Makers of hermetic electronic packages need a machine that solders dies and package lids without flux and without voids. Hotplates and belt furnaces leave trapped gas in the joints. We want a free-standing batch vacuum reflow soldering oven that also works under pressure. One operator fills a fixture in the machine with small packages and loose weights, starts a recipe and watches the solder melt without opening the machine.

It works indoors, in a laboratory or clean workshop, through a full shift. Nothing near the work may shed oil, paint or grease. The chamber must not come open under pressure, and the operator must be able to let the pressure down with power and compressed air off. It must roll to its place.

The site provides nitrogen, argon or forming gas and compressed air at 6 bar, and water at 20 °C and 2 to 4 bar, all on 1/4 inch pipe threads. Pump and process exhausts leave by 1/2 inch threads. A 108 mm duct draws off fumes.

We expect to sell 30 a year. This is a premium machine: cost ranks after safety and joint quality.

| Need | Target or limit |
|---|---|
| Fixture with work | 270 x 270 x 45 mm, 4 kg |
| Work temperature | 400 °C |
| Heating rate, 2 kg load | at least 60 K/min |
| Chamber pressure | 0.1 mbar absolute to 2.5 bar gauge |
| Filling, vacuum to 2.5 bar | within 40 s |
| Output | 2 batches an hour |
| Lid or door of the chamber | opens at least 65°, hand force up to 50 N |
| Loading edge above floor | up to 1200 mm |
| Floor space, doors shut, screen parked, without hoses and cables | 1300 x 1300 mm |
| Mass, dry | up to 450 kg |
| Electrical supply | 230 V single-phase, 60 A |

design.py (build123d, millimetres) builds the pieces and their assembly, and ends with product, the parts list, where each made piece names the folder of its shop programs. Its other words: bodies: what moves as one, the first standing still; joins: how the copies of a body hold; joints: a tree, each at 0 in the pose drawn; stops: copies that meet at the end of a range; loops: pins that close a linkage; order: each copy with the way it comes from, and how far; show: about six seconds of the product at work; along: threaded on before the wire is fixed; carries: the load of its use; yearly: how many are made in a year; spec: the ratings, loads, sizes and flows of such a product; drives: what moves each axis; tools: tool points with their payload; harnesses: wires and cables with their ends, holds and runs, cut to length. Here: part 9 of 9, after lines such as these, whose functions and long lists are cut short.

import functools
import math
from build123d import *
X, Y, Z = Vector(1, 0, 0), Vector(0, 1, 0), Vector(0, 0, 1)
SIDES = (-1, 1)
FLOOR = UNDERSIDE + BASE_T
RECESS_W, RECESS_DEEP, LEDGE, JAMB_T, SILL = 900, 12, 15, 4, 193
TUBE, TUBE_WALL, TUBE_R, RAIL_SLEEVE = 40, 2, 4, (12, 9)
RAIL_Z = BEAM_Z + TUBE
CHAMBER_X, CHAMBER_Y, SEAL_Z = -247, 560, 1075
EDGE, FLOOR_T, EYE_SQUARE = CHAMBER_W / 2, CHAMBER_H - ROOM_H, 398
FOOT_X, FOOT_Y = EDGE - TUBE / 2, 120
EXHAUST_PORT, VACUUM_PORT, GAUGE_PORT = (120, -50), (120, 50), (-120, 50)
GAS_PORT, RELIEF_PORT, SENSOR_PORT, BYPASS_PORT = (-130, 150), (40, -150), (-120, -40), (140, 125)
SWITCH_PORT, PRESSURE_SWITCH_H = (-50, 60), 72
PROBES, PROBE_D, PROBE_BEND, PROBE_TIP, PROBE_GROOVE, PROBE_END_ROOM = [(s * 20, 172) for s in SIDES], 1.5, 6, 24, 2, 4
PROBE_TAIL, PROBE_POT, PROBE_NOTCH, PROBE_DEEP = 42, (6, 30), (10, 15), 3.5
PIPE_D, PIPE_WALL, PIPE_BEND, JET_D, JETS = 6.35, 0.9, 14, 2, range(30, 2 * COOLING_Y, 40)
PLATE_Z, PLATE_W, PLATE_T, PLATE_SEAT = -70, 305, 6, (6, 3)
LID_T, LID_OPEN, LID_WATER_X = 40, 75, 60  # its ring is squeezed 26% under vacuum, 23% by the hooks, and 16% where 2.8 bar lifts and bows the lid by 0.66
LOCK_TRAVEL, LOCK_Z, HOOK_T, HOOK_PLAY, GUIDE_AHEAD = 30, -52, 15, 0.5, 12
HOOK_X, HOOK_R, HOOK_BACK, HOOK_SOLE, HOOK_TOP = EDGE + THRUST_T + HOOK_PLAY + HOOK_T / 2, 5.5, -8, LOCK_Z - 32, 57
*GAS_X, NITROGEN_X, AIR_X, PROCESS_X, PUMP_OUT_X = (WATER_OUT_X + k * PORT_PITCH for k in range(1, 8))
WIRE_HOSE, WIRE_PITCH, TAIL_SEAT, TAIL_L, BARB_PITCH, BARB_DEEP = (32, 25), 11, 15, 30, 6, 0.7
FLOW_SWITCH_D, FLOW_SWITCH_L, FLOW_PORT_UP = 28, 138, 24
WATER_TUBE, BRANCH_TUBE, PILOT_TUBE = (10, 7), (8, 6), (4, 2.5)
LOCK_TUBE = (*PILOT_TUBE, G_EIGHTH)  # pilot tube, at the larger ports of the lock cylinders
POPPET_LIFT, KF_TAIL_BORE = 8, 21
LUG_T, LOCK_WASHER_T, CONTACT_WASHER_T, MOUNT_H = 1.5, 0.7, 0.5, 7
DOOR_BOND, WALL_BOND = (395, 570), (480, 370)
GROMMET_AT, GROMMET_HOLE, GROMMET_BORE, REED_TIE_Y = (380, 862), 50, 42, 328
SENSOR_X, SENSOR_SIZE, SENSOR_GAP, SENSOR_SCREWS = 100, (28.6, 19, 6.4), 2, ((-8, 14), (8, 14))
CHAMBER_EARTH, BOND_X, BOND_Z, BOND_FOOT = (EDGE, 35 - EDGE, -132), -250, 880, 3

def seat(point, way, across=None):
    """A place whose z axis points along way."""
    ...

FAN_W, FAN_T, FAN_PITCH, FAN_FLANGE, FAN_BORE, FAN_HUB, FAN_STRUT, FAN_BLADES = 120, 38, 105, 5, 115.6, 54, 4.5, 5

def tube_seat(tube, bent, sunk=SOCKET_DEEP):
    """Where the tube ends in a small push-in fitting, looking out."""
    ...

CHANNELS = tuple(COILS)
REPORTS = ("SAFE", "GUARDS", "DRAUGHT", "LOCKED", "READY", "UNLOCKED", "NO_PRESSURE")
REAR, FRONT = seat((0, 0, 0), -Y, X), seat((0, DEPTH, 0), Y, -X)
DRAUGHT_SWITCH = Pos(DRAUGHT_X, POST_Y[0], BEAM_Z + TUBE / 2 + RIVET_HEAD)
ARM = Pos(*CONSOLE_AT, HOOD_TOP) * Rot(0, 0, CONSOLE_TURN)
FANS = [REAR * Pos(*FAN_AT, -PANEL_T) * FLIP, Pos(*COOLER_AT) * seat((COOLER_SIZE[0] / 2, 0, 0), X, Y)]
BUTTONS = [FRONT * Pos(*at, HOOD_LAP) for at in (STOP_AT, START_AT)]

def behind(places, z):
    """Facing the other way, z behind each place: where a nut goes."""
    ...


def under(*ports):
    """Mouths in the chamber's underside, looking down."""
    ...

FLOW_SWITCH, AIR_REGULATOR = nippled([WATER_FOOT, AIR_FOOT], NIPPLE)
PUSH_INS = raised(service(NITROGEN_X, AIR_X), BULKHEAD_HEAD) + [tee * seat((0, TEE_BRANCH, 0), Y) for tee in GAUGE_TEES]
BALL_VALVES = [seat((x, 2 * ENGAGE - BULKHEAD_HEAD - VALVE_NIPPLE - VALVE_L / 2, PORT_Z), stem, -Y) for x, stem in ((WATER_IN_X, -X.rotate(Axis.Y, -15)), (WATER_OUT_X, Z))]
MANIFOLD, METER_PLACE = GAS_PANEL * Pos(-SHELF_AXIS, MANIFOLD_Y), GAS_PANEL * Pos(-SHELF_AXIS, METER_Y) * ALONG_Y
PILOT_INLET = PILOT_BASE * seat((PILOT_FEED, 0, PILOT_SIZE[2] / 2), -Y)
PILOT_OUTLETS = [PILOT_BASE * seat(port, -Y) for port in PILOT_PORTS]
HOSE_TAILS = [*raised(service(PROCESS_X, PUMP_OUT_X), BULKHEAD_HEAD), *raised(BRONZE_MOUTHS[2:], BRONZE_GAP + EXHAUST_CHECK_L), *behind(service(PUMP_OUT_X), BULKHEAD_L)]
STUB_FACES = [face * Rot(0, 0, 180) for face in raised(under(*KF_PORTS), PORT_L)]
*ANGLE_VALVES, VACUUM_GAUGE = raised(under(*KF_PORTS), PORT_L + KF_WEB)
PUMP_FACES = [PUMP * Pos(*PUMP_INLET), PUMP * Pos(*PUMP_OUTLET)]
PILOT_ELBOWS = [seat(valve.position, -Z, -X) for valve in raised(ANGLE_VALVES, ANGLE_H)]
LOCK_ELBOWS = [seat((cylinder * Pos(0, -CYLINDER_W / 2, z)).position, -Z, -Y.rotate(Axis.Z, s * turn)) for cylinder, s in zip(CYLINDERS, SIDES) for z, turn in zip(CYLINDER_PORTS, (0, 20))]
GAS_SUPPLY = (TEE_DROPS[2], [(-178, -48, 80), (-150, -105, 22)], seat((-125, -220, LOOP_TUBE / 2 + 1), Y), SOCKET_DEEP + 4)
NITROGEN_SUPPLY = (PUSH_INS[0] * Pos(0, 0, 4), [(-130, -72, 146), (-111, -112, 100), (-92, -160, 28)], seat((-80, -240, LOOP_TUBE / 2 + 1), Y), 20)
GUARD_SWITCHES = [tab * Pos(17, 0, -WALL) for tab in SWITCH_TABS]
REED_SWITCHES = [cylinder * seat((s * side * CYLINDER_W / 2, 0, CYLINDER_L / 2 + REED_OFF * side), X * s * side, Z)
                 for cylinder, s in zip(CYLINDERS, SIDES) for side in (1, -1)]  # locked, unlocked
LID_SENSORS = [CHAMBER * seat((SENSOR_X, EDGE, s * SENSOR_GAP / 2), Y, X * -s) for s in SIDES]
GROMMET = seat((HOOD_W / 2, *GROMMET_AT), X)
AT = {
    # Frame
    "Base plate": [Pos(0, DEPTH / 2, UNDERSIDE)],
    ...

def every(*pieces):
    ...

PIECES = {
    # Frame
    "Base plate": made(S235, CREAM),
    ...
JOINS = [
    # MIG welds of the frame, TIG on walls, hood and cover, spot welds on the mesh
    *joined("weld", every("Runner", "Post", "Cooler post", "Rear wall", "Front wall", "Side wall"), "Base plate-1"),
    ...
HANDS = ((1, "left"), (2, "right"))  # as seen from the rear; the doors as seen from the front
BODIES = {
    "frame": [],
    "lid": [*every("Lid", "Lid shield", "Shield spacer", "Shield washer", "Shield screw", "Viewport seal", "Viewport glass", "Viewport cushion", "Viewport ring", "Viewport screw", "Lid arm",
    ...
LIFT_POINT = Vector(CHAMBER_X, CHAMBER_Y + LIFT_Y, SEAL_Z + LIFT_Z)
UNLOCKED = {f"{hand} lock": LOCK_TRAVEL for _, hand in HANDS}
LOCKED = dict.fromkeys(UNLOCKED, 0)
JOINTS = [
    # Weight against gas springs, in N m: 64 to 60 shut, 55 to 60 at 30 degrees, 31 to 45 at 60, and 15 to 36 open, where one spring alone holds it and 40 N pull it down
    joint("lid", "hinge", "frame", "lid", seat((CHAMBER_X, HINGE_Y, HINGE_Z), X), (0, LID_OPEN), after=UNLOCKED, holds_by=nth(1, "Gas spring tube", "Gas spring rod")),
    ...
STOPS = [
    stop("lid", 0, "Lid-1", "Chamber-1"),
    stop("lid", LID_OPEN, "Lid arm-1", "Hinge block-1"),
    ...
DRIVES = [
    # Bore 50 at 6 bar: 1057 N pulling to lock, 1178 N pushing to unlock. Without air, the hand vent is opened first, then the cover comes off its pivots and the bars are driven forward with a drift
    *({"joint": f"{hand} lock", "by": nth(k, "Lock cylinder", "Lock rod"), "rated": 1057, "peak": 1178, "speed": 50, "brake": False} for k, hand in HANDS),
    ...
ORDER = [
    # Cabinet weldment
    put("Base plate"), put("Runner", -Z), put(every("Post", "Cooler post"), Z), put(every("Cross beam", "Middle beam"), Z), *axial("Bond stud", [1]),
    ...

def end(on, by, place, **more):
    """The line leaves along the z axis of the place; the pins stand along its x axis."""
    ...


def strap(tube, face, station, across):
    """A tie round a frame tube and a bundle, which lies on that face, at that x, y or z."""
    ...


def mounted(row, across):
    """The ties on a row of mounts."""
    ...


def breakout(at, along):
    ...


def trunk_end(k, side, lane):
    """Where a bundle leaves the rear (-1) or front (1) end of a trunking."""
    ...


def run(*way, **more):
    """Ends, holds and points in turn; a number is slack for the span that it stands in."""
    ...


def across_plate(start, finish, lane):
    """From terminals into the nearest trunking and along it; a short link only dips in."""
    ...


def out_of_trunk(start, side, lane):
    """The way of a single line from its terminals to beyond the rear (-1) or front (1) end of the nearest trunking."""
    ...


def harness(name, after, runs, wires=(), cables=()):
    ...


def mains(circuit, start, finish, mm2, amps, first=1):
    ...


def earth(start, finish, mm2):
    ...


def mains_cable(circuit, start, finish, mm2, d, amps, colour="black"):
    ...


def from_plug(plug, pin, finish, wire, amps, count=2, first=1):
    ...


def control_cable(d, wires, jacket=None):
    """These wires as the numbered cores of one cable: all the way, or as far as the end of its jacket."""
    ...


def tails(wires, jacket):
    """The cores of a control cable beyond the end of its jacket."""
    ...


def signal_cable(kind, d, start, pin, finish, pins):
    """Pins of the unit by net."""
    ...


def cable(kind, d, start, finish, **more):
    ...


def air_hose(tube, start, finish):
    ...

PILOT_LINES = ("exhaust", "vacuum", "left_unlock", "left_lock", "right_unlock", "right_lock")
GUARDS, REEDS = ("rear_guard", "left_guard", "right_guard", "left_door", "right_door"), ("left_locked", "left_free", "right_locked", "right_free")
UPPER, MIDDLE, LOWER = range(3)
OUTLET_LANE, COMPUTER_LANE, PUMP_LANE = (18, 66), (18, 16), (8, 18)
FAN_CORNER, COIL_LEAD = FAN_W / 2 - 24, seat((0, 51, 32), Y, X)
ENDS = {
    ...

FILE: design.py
    **{name: end(f"Panel switch-{k}", "spade 6.3", GUARD_SWITCHES[k - 1] * seat((0, -29, -16), -Y, Z), pitch=12) for k, name in enumerate(GUARDS, 1)},
    **{name: end(f"Reed switch-{k}", "lead", REED_SWITCHES[k - 1] * Pos(0, 0, 3)) for k, name in enumerate(REEDS, 1)},
    "bay_jacket": {"by": "strip", **breakout((-70, 140, FLOOR + MOUNT_H + 5), X)},
    "pilot_jacket": {"by": "strip", **breakout((-470, 640, 850), Y)},
    **{f"{hand}_jacket": {"by": "strip", **breakout((CHAMBER_X + s * FOOT_X, 390, RAIL_Z - TUBE / 2 - 3.5), Y)} for (_, hand), s in zip(HANDS, SIDES)},
    "lid_sensor": end("Lid sensor-1", "lead", LID_SENSORS[0] * seat((SENSOR_SIZE[0] / 2, 4.5, SENSOR_SIZE[2] / 2), X, Y)),
    "flow": end("Flow switch-1", "lead", FLOW_SWITCH * Pos(0, 0, FLOW_SWITCH_L)),
    "draught": end("Draught switch-1", "spade 6.3", DRAUGHT_SWITCH * seat((0, 28, 18), Y, Z), pitch=12),
    "panel_fan": end("Fan frame-1", "spade 2.8", FANS[0] * seat((FAN_CORNER, FAN_W / 2 - 4, FAN_T), Z, X), pitch=8),
    "cooler_fan": end("Fan frame-2", "lead", FANS[1] * seat((-FAN_W / 2, -FAN_CORNER, FAN_T - 2), -X, Y)),
    "stop": end("Stop button body-1", "ferrule", BUTTONS[0] * seat((0, 0, -47), -Z, X), pitch=3.5),
    "start": end("Start button-1", "ferrule", BUTTONS[1] * seat((0, 0, -47), -Z, X), pitch=7),
    **{f"probe_{k}": end(f"Thermocouple-{k}", "lead", place) for k, place in enumerate(behind(AT["Thermocouple"], PROBE_TAIL + PROBE_POT[1]), 1)},
    "transmitter": end("Pressure transmitter-1", "M12 4", AT["Pressure transmitter"][0] * Pos(0, 0, 52)),
    "pressure_switch": end("Pressure switch-1", "M12 4", AT["Pressure switch"][0] * Pos(0, 0, PRESSURE_SWITCH_H), keyed="B-coded"),
    "pirani": end("Vacuum gauge-1", "RJ45", VACUUM_GAUGE * Pos(0, 0, 88)),
    "meter": end("Flow controller case-1", "D-sub 9", METER_PLACE * Pos(0, 0, 140)),
    "regulator": end("Push in fitting-4", "fitting", PUSH_INS[3] * Pos(0, 0, 4)),
    "island": end("Pilot feed fitting-1", "fitting", PILOT_INLET * tube_seat(BRANCH_TUBE, False, 0)),
    **{f"{line}_port": end(copy, "fitting", place * tube_seat(PILOT_TUBE, False, 0)) for line, copy, place in zip(PILOT_LINES, every("Pilot fitting"), PILOT_OUTLETS)},
    **{line: end(copy, "fitting", place * tube_seat(PILOT_TUBE, True, 0)) for line, copy, place in zip(PILOT_LINES, every("Pilot elbow"), PILOT_ELBOWS)},
    **{line: end(copy, "fitting", place * tube_seat(LOCK_TUBE, True, 0)) for line, copy, place in zip(PILOT_LINES[2:], every("Lock elbow"), LOCK_ELBOWS)},
}
ON_BENCH, WITH_CORD, IN_CABINET = "Board screw-1", "Supply cord-1", "Clip screw-1"  # the steps after which harnesses are laid


def air_harnesses():
    beam = [strap("Middle beam-1", Y, x, 10) for x in (-360, -250, -110)]
    inward, outward = breakout((-418, 310, 838), Vector(1, -1, 1).normalized()), breakout((-472, 310, 862), Vector(0, -1, 1).normalized())
    rails = [strap(f"Chamber rail-{k}", X * s, 225, 8) for (k, _), s in zip(HANDS, SIDES)]
    yield harness("Air feed", IN_CABINET, [
        run("regulator", (-112, 128, 310), (-190, 190, 440), (-285, 235, 545), strap("Cooler post-1", -Y, 620, BRANCH_TUBE[0]), (-320, 235, 715), (-400, 280, 740), "island"),
    ], cables=[air_hose(BRANCH_TUBE, "regulator", "island")])
    yield harness("Pilot air", IN_CABINET, [
        *(run(f"{line}_port", inward) for line in ("exhaust", "vacuum", "right_unlock", "right_lock")),
        run(inward, *beam, (-38, 300, 860), (-22, 268, 884), rails[1]),
        run(beam[1], (-215, 350, 780), (-205, 480, 690), "exhaust"), run(beam[1], (-225, 350, 770), (-220, 560, 685), "vacuum"),
        *(run(f"left_{line}_port", outward) for line in ("unlock", "lock")), run(outward, rails[0]),
        *(run(rail, (CHAMBER_X + s * HOOK_X, 185, 950), f"{hand}_{line}") for (_, hand), s, rail in zip(HANDS, SIDES, rails) for line in ("unlock", "lock")),
    ], cables=[air_hose(PILOT_TUBE, f"{line}_port", line) for line in PILOT_LINES])


def plate_harnesses():
    yield harness("Switchgear", ON_BENCH, [
        across_plate("q1_out", "k1_in", (0, 40)), across_plate("q2_out", "k2_in", (-14, 62)), across_plate("psu_out", "J1", (18, 40)), across_plate("analogue_out", "scr_demand", (0, 72)),
    ], [
        *mains("HEATER", "q1_out", "k1_in", 10, 31), *mains("PUMP_FEED", "q2_out", "k2_in", 1.5, 3),
        *from_plug("J1", 1, "psu_out", "1.5 mm2 blue", 6.1),
        *([net, f"analogue_out.{k}", f"scr_demand.{k + 3}", "AWG22 violet", 0.02] for k, net in ((1, "DEMAND+"), (2, "DEMAND-"))),
    ])
    yield harness("Control", ON_BENCH, [
        *(across_plate("J6", name, lane) for name, lane in (("safety", (-18, 18)), ("limiter", (-10, 10)), ("controller", (-10, 17)), ("k1_coil", (22, 60)), ("k2_coil", (22, 70)))),
        across_plate("J7", "controller", (-18, 30)), across_plate("J8", "controller", (-10, 26)),
    ], [
        *from_plug("J6", 1, "safety", "0.75 mm2 blue", 0.1), *from_plug("J6", 3, "safety", "0.75 mm2 blue", 4.5, first=3), *from_plug("J6", 5, "limiter", "AWG22 blue", 0.1, 4),
        *from_plug("J6", 9, "controller", "AWG20 blue", 0.8), *from_plug("J6", 11, "k1_coil", "AWG22 blue", 0.35, first=4), *from_plug("J6", 13, "k2_coil", "AWG22 blue", 0.2, first=4),
        *from_plug("J7", 1, "controller", "AWG22 blue", 0.01, len(CHANNELS), 3 + len(REPORTS)), *from_plug("J8", 1, "controller", "AWG22 blue", 0.01, len(REPORTS), 3),
    ])


def mains_harnesses():
    yield harness("Inlet", WITH_CORD, [
        run("cord", "floor_stud"), run("cord", (-505, 66, 225), *mounted("inlet", 14), "line"),
    ], [*mains("SUPPLY", "cord", "line", 16, 42), earth("cord.3", "floor_stud.1", 16)])

    stay = {**mounted("earth", 8)[0], "after": IN_CABINET}
    yield harness("Earth", WITH_CORD, [
        run(*out_of_trunk("earth_feed", -1, (0, 66)), (383, 160, 490), stay, dressed=True), run(stay, (425, 52, 485), (456, 30, 430), "wall_stud"),
    ], [earth("earth_feed.1", "wall_stud.1", 16)])

    yield harness("Hood bond", "Hood bolt-4", [run("frame_bond", (BOND_X + 65, 886, 865), "hood_bond")], [earth("frame_bond.1", "hood_bond.1", 6)])
    for (k, hand), s in zip(HANDS, SIDES):
        bight = FRONT * Pos(s * (RECESS_W / 2 - 2 * LEDGE), (WALL_BOND[1] + DOOR_BOND[1]) / 2, -60)
        yield harness(f"{hand.title()} door bond", "Tongue screw-2", [run(f"strap_{k}", bight.position, 20, f"strap_{k + 2}")], [earth(f"strap_{k}.1", f"strap_{k + 2}.1", 4)])

    beam, stay = [strap("Cross beam-1", -Y, x, 17) for x in (200, 20, -150, -310)], mounted("feed", 15)
    leave, split = trunk_end(MIDDLE, -1, (0, 46)), breakout((285, 60, 842), X)
    yield harness("Feed", IN_CABINET, [
        across_plate("q1_in", leave, (0, 46)), run(leave, (362, 186, 552), *stay, (340, 105, 800), split, *beam, (-440, 58, 850), "load"),
        *(across_plate(f"q{k}_in", f"q{k + 1}_in", (18, 44)) for k in (1, 2, 3)),
        across_plate("earth_chamber", leave, (10, 46)),
        run(split, (230, 58, 868), (180, 78, 890), strap("Cross beam-1", Z, 110, 6), (35, 102, 905), (-20, 125, 930), strap("Chamber rail-2", Z, 180, 6), (-36, 270, 926), (-29, 335, 940), "chamber"),
    ], [
        *mains("MAINS", "load", "q1_in", 16, 42), *(wire for k in (1, 2, 3) for wire in mains("MAINS", f"q{k}_in", f"q{k + 1}_in", 6, 11)),
        earth("earth_chamber.2", "chamber.1", 6),
    ])

    yield harness("Branches", IN_CABINET, [
        across_plate("q3_out", "psu_in", (0, 20)), across_plate("psu_in", "scr_supply", (-12, 52)),
        across_plate("earth_psu", "psu_earth", (20, 34)), across_plate("earth_psu", "scr_earth", (20, 46)),
        *(across_plate(name, "outlet_jacket", OUTLET_LANE) for name in ("q4_out", "earth_outlet")),
        *(across_plate(name, "computer_jacket", COMPUTER_LANE) for name in ("q3_out", "earth_computer")),
        run("outlet_jacket", (455, 170, 800), *mounted("outlet", 9), (495, 100, 550), "outlet"),
        run("computer_jacket", (386, 175, 790), *mounted("stay", 7), (400, 205, 470), (385, 210, 320), *mounted("power", 7), (110, 225, 270), (85, 185, 266), "pc_power"),
    ], [
        *mains("CONTROL", "q3_out", "psu_in", 1.5, 1.2), *mains("CONTROL", "psu_in", "scr_supply", 1.5, 0.1, first=4),
        *mains("CONTROL", "q3_out", "computer_jacket", 0.75, 1.2), *mains("OUTLET", "q4_out", "outlet_jacket", 1.5, 6),
        earth("earth_outlet.1", "outlet_jacket.3", 1.5), earth("earth_computer.2", "computer_jacket.3", 0.75), earth("earth_psu.3", "psu_earth.3", 1.5), earth("earth_psu.4", "scr_earth.1", 10),
    ], [mains_cable("OUTLET", "outlet_jacket", "outlet", 1.5, 9, 6), mains_cable("CONTROL", "computer_jacket", "pc_power", 0.75, 7, 1.2, "grey")])

    plate, floor, post = mounted("plate", 18), mounted("load", 18), strap("Cooler post-1", -Y, 250, 14)
    leave = trunk_end(MIDDLE, -1, PUMP_LANE)
    yield harness("Loads", IN_CABINET, [
        across_plate("k1_line", "scr_in", (16, 40)), *(across_plate(name, leave, (2, 24)) for name in ("scr_out", "k1_return", "earth_core")),
        *(across_plate(name, "pump_jacket", PUMP_LANE) for name in ("k2_out", "earth_pump")), run("pump_jacket", leave),
        run(leave, (352, 190, 520), (348, 232, 465), *plate, (338, 247, 165), *floor, (-280, 243, 170), post, cover="ties"), run(floor[2], (-35, 270, 195), "pump"),
        *(run(post, (-314, y, 345), (-346, y, 371), (-385, y, 372), f"primary_{k}") for k, y in ((1, 235), (2, 245))),
        run(post, (-320, 215, 300), (-345, 165, 275), (-372, 168, 255), "core"),
    ], [
        ["SWITCHED_L", "k1_line.1", "scr_in.1", "10 mm2 flex 600 V black", 31], ["PRIMARY_L", "scr_out.2", "primary_1.1", "10 mm2 flex 600 V black", 31],
        ["PRIMARY_N", "k1_return.2", "primary_2.1", "10 mm2 flex 600 V white", 31], earth("earth_core.3", "core.1", 10),
        *mains("PUMP", "k2_out", "pump_jacket", 1.5, 3), earth("earth_pump.4", "pump_jacket.3", 1.5),
    ], [mains_cable("PUMP", "pump_jacket", "pump", 1.5, 11, 3)])

    yield harness("Heater", IN_CABINET, [
        run("secondary_1", (-272, 440, 445), (-305, 420, 570), (-372, 384, 690), "flag_1"),
        run("secondary_2", (-255, 490, 425), (-198, 445, 555), (-126, 380, 695), "flag_2"),
    ], [[f"SECONDARY_{k}", f"secondary_{k}.1", f"flag_{k}.1", "120 mm2 flex black", 160] for k in (1, 2)])


def field_harnesses():
    leave, bay = trunk_end(LOWER, -1, (-14, 20)), mounted("bay", 11)[:5] + mounted("bay", 4)[5:]
    coils = {f"coil_{k}": (place * COIL_LEAD).position for k, place in enumerate(AT["Solenoid coil"], 1)}
    wires = [*(wire for k, name in enumerate(coils) for wire in from_plug("J2", 1 + 2 * (k % 4), name, "0.34 mm2 red", 0.42)),
             *from_plug("J2", 9, "cooler_fan", "0.34 mm2 black", 0.28), *from_plug("J2", 11, "rear_guard", "0.34 mm2 red", 0.05), *from_plug("J2", 13, "flow", "0.34 mm2 black", 0.05)]
    yield harness("Rear bay", IN_CABINET, [
        across_plate("J2", leave, (-14, 20)), run(leave, (390, 208, 240), (368, 212, 168), *bay[:3], (-10, 178, 146), "bay_jacket", *bay[3:6], (-410, 122, 146), bay[6], cover="ties"),
        *(run(bay[3 if at.X > GAS_X[1] else 4], (at.X - 4 * (k // 4), 134, at.Z - (18 if k < 2 else 42)), name) for k, (name, at) in enumerate(coils.items())),
        run(bay[5], (-378, 118, 200), (-378, 85, 340), (-362, 68, 365), "flow"), run(bay[6], (-440, 35, 185), *mounted("rear guard", 4), (-450, 26, 345), "rear_guard"),
        run(bay[1], (140, 170, 150), (120, 115, 175), 60, "panel_fan"),
        run(bay[4], (-250, 175, 160), (-275, 262, 215), strap("Cooler post-1", X, 275, 3), (-245, 245, 305), (-200, 232, 340), "cooler_fan"),
    ], tails(wires, "bay_jacket"), [control_cable(9.5, wires, "bay_jacket"), control_cable(4.2, from_plug("J2", 9, "panel_fan", "0.34 mm2 black", 0.28))])

    leave, post = trunk_end(LOWER, 1, (0, 26)), mounted("deck", 15)
    beam = [strap("Cross beam-2", -Z, x, 14) for x in (450, 260, 20, -110, -380)]
    switch_tie = strap("Cross beam-2", -Z, -220, 14)
    left, right = ([strap(f"Chamber rail-{k}", -Z, y, 7) for y in (750, 700, 360)] for k, _ in HANDS)
    sensed = {name: from_plug("J4", 2 * k + 1, name, "0.34 mm2 blue", 0.05) for k, name in enumerate(("left_guard", "draught", "lid_sensor", *REEDS[::2], *REEDS[1::2]))}
    fanned = {"pilot_jacket": (6.2, [wire for k in range(1, 5) for wire in from_plug("J3", 2 * k - 1, f"pilot_{k}", "0.2 mm2 blue", 0.04)]),
              "left_jacket": (5.8, sensed["left_locked"] + sensed["left_free"] + sensed["draught"]),
              "right_jacket": (4.8, sensed["right_locked"] + sensed["right_free"])}
    yield harness("Deck", IN_CABINET, [
        *(across_plate(name, leave, (up, 26)) for name, up in (("safety_in", -10), ("J3", -4), ("J4", 0))), across_plate("J5", "switch_jacket", (0, 26)), run("switch_jacket", leave),
        run(leave, (455, 815, 315), *post, (485, 820, 800), *beam[:4], switch_tie, beam[4], cover="ties"),
        run(switch_tie, (-272, 808, 800), (-293, 750, 765), (-297, 665, 762), "pressure_switch"),
        run(beam[4], (-485, 820, 805), *mounted("guard", 4), (-508, 770, 345), "left_guard"),
        run(post[0], (500, 790, 490), (512, 735, 515), "right_guard"),
        run(beam[0], (395, 850, 845), (418, 855, 905), "stop"), run(beam[0], (360, 850, 850), (330, 858, 910), "start"),
        run(beam[1], (225, 850, 780), (225, 882, 735), "left_door"), run(beam[2], (-50, 850, 780), (-75, 882, 732), "right_door"),
        run(beam[2], (-60, 784, 826), (-98, 784, 880), *mounted("lid", 4), (-103, 784, 1045), "lid_sensor"), run(beam[3], (-152, 804, 818), (-112, 768, 842), "bypass"),
        run(beam[4], (-422, 812, 826), (-418, 790, 846), (-388, 786, 851), "inlet"),
        run(beam[2], (-45, 784, 834), *right[:2], "right_jacket", right[2]), run(beam[4], (-435, 784, 834), *left[:2], "left_jacket", left[2]),
        *(run(rail[2], (CHAMBER_X + s * (FOOT_X + out), REED_TIE_Y + 4, 862), hold, (CHAMBER_X + s * near, 296, 950), (CHAMBER_X + s * far, 292, 1002), f"{hand}_{state}")
          for rail, s, (k, hand) in zip((left, right), SIDES, HANDS) for hold, (state, out, near, far) in zip(mounted(f"reeds {k}", 3), (("locked", 16, 264, 282), ("free", -16, 163, 165)))),
        run(left[2], (-405, 315, 880), (-392, 240, 890), "draught"), run(left[0], "pilot_jacket"),
        *(run("pilot_jacket", (-474, 555, valve.position.Z + 12), f"pilot_{k}") for k, valve in enumerate(AT["Pilot valve"], 1)),
    ], [
        *(wire for jacket, (_, wires) in fanned.items() for wire in tails(wires, jacket)), *from_plug("J5", 3, "switch_jacket", "0.34 mm2 blue", 0.5),
        *([net, start, finish, "0.5 mm2 blue", 0.05] for net, start, finish in (
            ("SIDE", "J5.1", "right_guard.1"), ("SIDES", "right_guard.2", "left_door.1"), ("DOOR", "left_door.2", "right_door.1"), ("GUARDS", "right_door.2", "J5.2"))),
    ], [
        *(control_cable(d, wires, jacket) for jacket, (d, wires) in fanned.items()), *(control_cable(4.2, sensed[name]) for name in ("left_guard", "lid_sensor")),
        *(control_cable(4.2, from_plug("J3", pin, name, "0.34 mm2 blue", 0.42)) for pin, name in ((9, "bypass"), (11, "inlet"))),
        control_cable(4.2, tails(from_plug("J5", 3, "pressure_switch", "0.34 mm2 blue", 0.5), "switch_jacket")),
        *(control_cable(d, [[f"{name.upper()}_{k}", f"safety_in.{first + k}", f"{name}.{k}", "0.34 mm2 blue", 0.05] for k in range(1, count + 1)])
          for name, d, first, count in (("stop", 4.8, 0, 4), ("start", 4.2, 4, 2))),
    ])

    leave = trunk_end(LOWER, 1, (0, 58))
    beam = [strap("Cross beam-2", -Y, x, 13) for x in (320, 100, -130, -270)]
    yield harness("Sensors", IN_CABINET, [
        across_plate("limiter_in", leave, (-8, 58)), across_plate("analogue_in", leave, (-12, 50)),
        run(leave, (470, 800, 310), (520, 790, 370), *mounted("sensors", 13), (470, 790, 830), *beam, cover="ties"),
        *(run(beam[2], (CHAMBER_X + x + 40, 782, 822), (CHAMBER_X + x + 10, 752, 802), f"probe_{k}") for k, (x, _) in enumerate(PROBES, 1)),
        run(beam[3], (-330, 740, 815), (-318, 600, 765), (-352, 530, 775), "transmitter"), run(beam[3], (-335, 745, 790), (-345, 665, 695), "pirani"),
        run(beam[3], (-345, 775, 822), (-420, 735, 812), (-447, 640, 828), "meter"),
    ], cables=[
        signal_cable("2x0.22 green type K cable", 3.5, "analogue_in", 1, "probe_1", {"PLATE+": 1, "PLATE-": 2}),
        signal_cable("2x0.22 green type K cable", 3.5, "limiter_in", 1, "probe_2", {"LIMIT+": 1, "LIMIT-": 2}),
        signal_cable("2x0.25 screened cable", 4.2, "analogue_in", 3, "transmitter", {"SENSOR_24V": 1, "PRESSURE": 3}),
        signal_cable("3x0.14 screened cable", 4.2, "analogue_in", 5, "pirani", {"SENSOR_24V": 1, "SENSOR_0V": 2, "VACUUM_LEVEL": 3}),
        signal_cable("4x0.25 screened cable", 4.8, "analogue_in", 8, "meter", {"SENSOR_24V": 7, "SENSOR_0V": 4, "FLOW_SET": 3, "FLOW": 2}),
    ])


def data_harnesses():
    meet, wall, case = breakout((448, 70, 682), Vector(-1, -2, 0).normalized()), mounted("data", 9), mounted("link", 6)
    yield harness("Data", IN_CABINET, [
        run("wall_usb", (478, 88, 650), meet), run("wall_net", (480, 95, 640), meet), run(meet, (415, 28, 688), *wall),
        run(wall[1], (125, 40, 650), (72, 118, 390), (100, 158, 308), "pc_usb"), run(wall[1], (130, 45, 645), (84, 122, 410), (100, 156, 334), "pc_net"),
        run(*out_of_trunk("link", -1, (4, 40)), (350, 205, 340), case[0], dressed=True), run(*case, (110, 218, 362), (85, 182, 400), "pc_link"),
    ], cables=[cable("USB cable", 4, "wall_usb", "pc_usb", amps=0.5), cable("grey Cat6", 5.5, "wall_net", "pc_net"),
               cable("grey RS-232 data cable", 5, "link", "pc_link")])

    drop = breakout((90, 150, 540), Z)
    (arm,), (post,) = mounted("arm", 13), mounted("screen", 13)
    yield harness("Console", "Keyboard-1", [
        run("pc_keys", (95, 156, 462), drop), run("pc_video", (82, 152, 402), drop), run("pc_screen", (64, 138, 310), drop),
        run(drop, (140, 135, 800), strap("Cross beam-1", Y, 250, 12), (370, 195, 850), (490, 340, 855), (GROMMET * Pos()).position, (600, GROMMET_AT[0], 900), *mounted("skirt", 12),
            (585, 450, 1062), 20, arm, cover="white sleeve"),
        run(arm, *((ARM * Pos(*point)).position for point in ((40, 252, 12), (38, 269, 52))), post, cover="white sleeve"),
        *(run(post, name) for name in ("screen_power", "screen_video", "keyboard")),
    ], cables=[cable("grey PS/2 data cable", 4, "pc_keys", "keyboard", amps=0.1), cable("grey VGA data cable", 5.5, "pc_video", "screen_video"),
               mains_cable("SCREEN", "pc_screen", "screen_power", 0.75, 7, 0.1, "grey")])


HARNESSES = [*air_harnesses(), *plate_harnesses(), *mains_harnesses(), *field_harnesses(), *data_harnesses()]


def flow(medium, bar, start, finish, bore, **opened):
    """From point to point, through the valves named."""
    valves = {name.replace("_", " "): value for name, value in opened.items()}
    return {"of": medium, "bar": bar, "in": list(start), "out": list(finish), "bore": bore, **({"open": valves, "shut": dict.fromkeys(valves, 0)} if valves else {})}


def inside(place, depth):
    return (place * Pos(0, 0, depth)).position


EXHAUST_MOUTH, VACUUM_MOUTH, GAS_MOUTH = (inside(place, 5 - FLOOR_T) for place in under(EXHAUST_PORT, VACUUM_PORT, GAS_PORT))
FLOWS = [
    flow("water", 3, *(valve.position - Y * 18 for valve in BALL_VALVES), 7, water_inlet=90, water_outlet=90),  # with an inhibitor for aluminium beside copper
    flow("forming gas", 6, inside(GAS_SUPPLY[2], 5), GAS_MOUTH, 4),
    flow("nitrogen", 6, inside(NITROGEN_SUPPLY[2], 5), AT["Cooling tube"][0].position - Y * JETS[0], 4),
    flow("air", 6, inside(PUSH_INS[1], 2), inside(PUSH_INS[3], 2), 5),
    flow("nitrogen", 1, VACUUM_MOUTH, inside(PUMP_FACES[0], -5), 19, vacuum_valve=POPPET_LIFT),
    flow("nitrogen", 2.8, EXHAUST_MOUTH, inside(HOSE_TAILS[0], TAIL_L), 12, exhaust_valve=POPPET_LIFT),
]

product = {
    "name": "Vacuum reflow soldering oven",
    "yearly": 30,
    "pieces": {name: entry if "bought" in entry else {"folder": name.lower().replace(" ", "_"), **entry} for name, entry in PIECES.items()},
    "bodies": BODIES,
    "joins": JOINS,
    "joints": JOINTS,
    "stops": STOPS,
    "loops": [
        {"between": ["cover", "lid"], "type": "slot", "at": list(LIFT_POINT), "axis": [1, 0, 0], "along": [0, 1, 0]},
        *({"between": [f"{hand} spring tube", "lid"], "at": list(AT["Gas spring tube"][k - 1].position), "axis": [1, 0, 0]} for k, hand in HANDS),
    ],
    "drives": DRIVES,
    "tools": [{"on": "Work plate-1", "at": [CHAMBER_X, CHAMBER_Y, SEAL_Z + PLATE_Z + PLATE_T], "payload_kg": 5}],
    "carries": [{"on": ["Work plate-1"], "newtons": 50}],
    "order": ORDER,
    "harnesses": HARNESSES,
    "show": [
        {"move": {"isolator": 90, "water inlet": 90, "water outlet": 90, "console": 60}, "seconds": 0.7},
        {"move": {**UNLOCKED, "panel fan": 450, "cooler fan": 450}, "seconds": 0.5},
        {"move": {"lid": LID_OPEN, "panel fan": 1800, "cooler fan": 1800}, "seconds": 1.5},
        {"move": {"panel fan": 2250, "cooler fan": 2250}, "seconds": 0.5},
        {"move": {"lid": 0, "panel fan": 3420, "cooler fan": 3420}, "seconds": 1.3},
        {"move": {**LOCKED, "panel fan": 3870, "cooler fan": 3870}, "seconds": 0.5},
        {"move": {"vacuum valve": POPPET_LIFT, "panel fan": 4320, "cooler fan": 4320}, "seconds": 0.5},
        {"move": {"vacuum valve": 0, "exhaust valve": POPPET_LIFT, "panel fan": 4770, "cooler fan": 4770}, "seconds": 0.5},
    ],
    "spec": {
        "grams": 370000,
        "volts": 230,
        "watts": 11000,
        "range_c": [20, 450],
        "mbar": 0.065,
        "bar": 2.8,
        "vacuum": every("Chamber", "Lid", "Port stub"),
        "wetted": every("Chamber", "Lid", "Port stub", "Heater", "Work plate", "Floor shield", "Lid shield", "Ceramic post", "Electrode", "Electrode washer", "Cooling tube",
                        "Probe leaf", "Boat", "Boat pillar", "Weight holder", "Weight"),
        "meets": ["N2", "Ar", "forming gas"],
        "hot": {"Heater-1": 950},  # in a ramp at full power
        "flows": FLOWS,
        # A hook bar draws the lid down on its ring at room pressure
        "work": [{"drive": f"{hand} lock", "by": "fluid", "out": f"{hand} lock", "travel": LOCK_TRAVEL, "newtons": 630, "rated": 1057} for _, hand in HANDS],
        "loads": [{"in": "Chamber-1", "bar": 2.8}],
        "mates": [*([stub, "KF25 flange", list(face.position), [0, 0, -1]] for stub, face in zip(every("Port stub"), STUB_FACES)),
                  *([valve, "G1/4"] for valve in every("Ball valve")), *([outlet, "G1/2"] for outlet in every("Exhaust bulkhead")),
                  ["Flow controller block-1", "MFC foot"], ["Console arm-1", "VESA 75"]],
    },
}
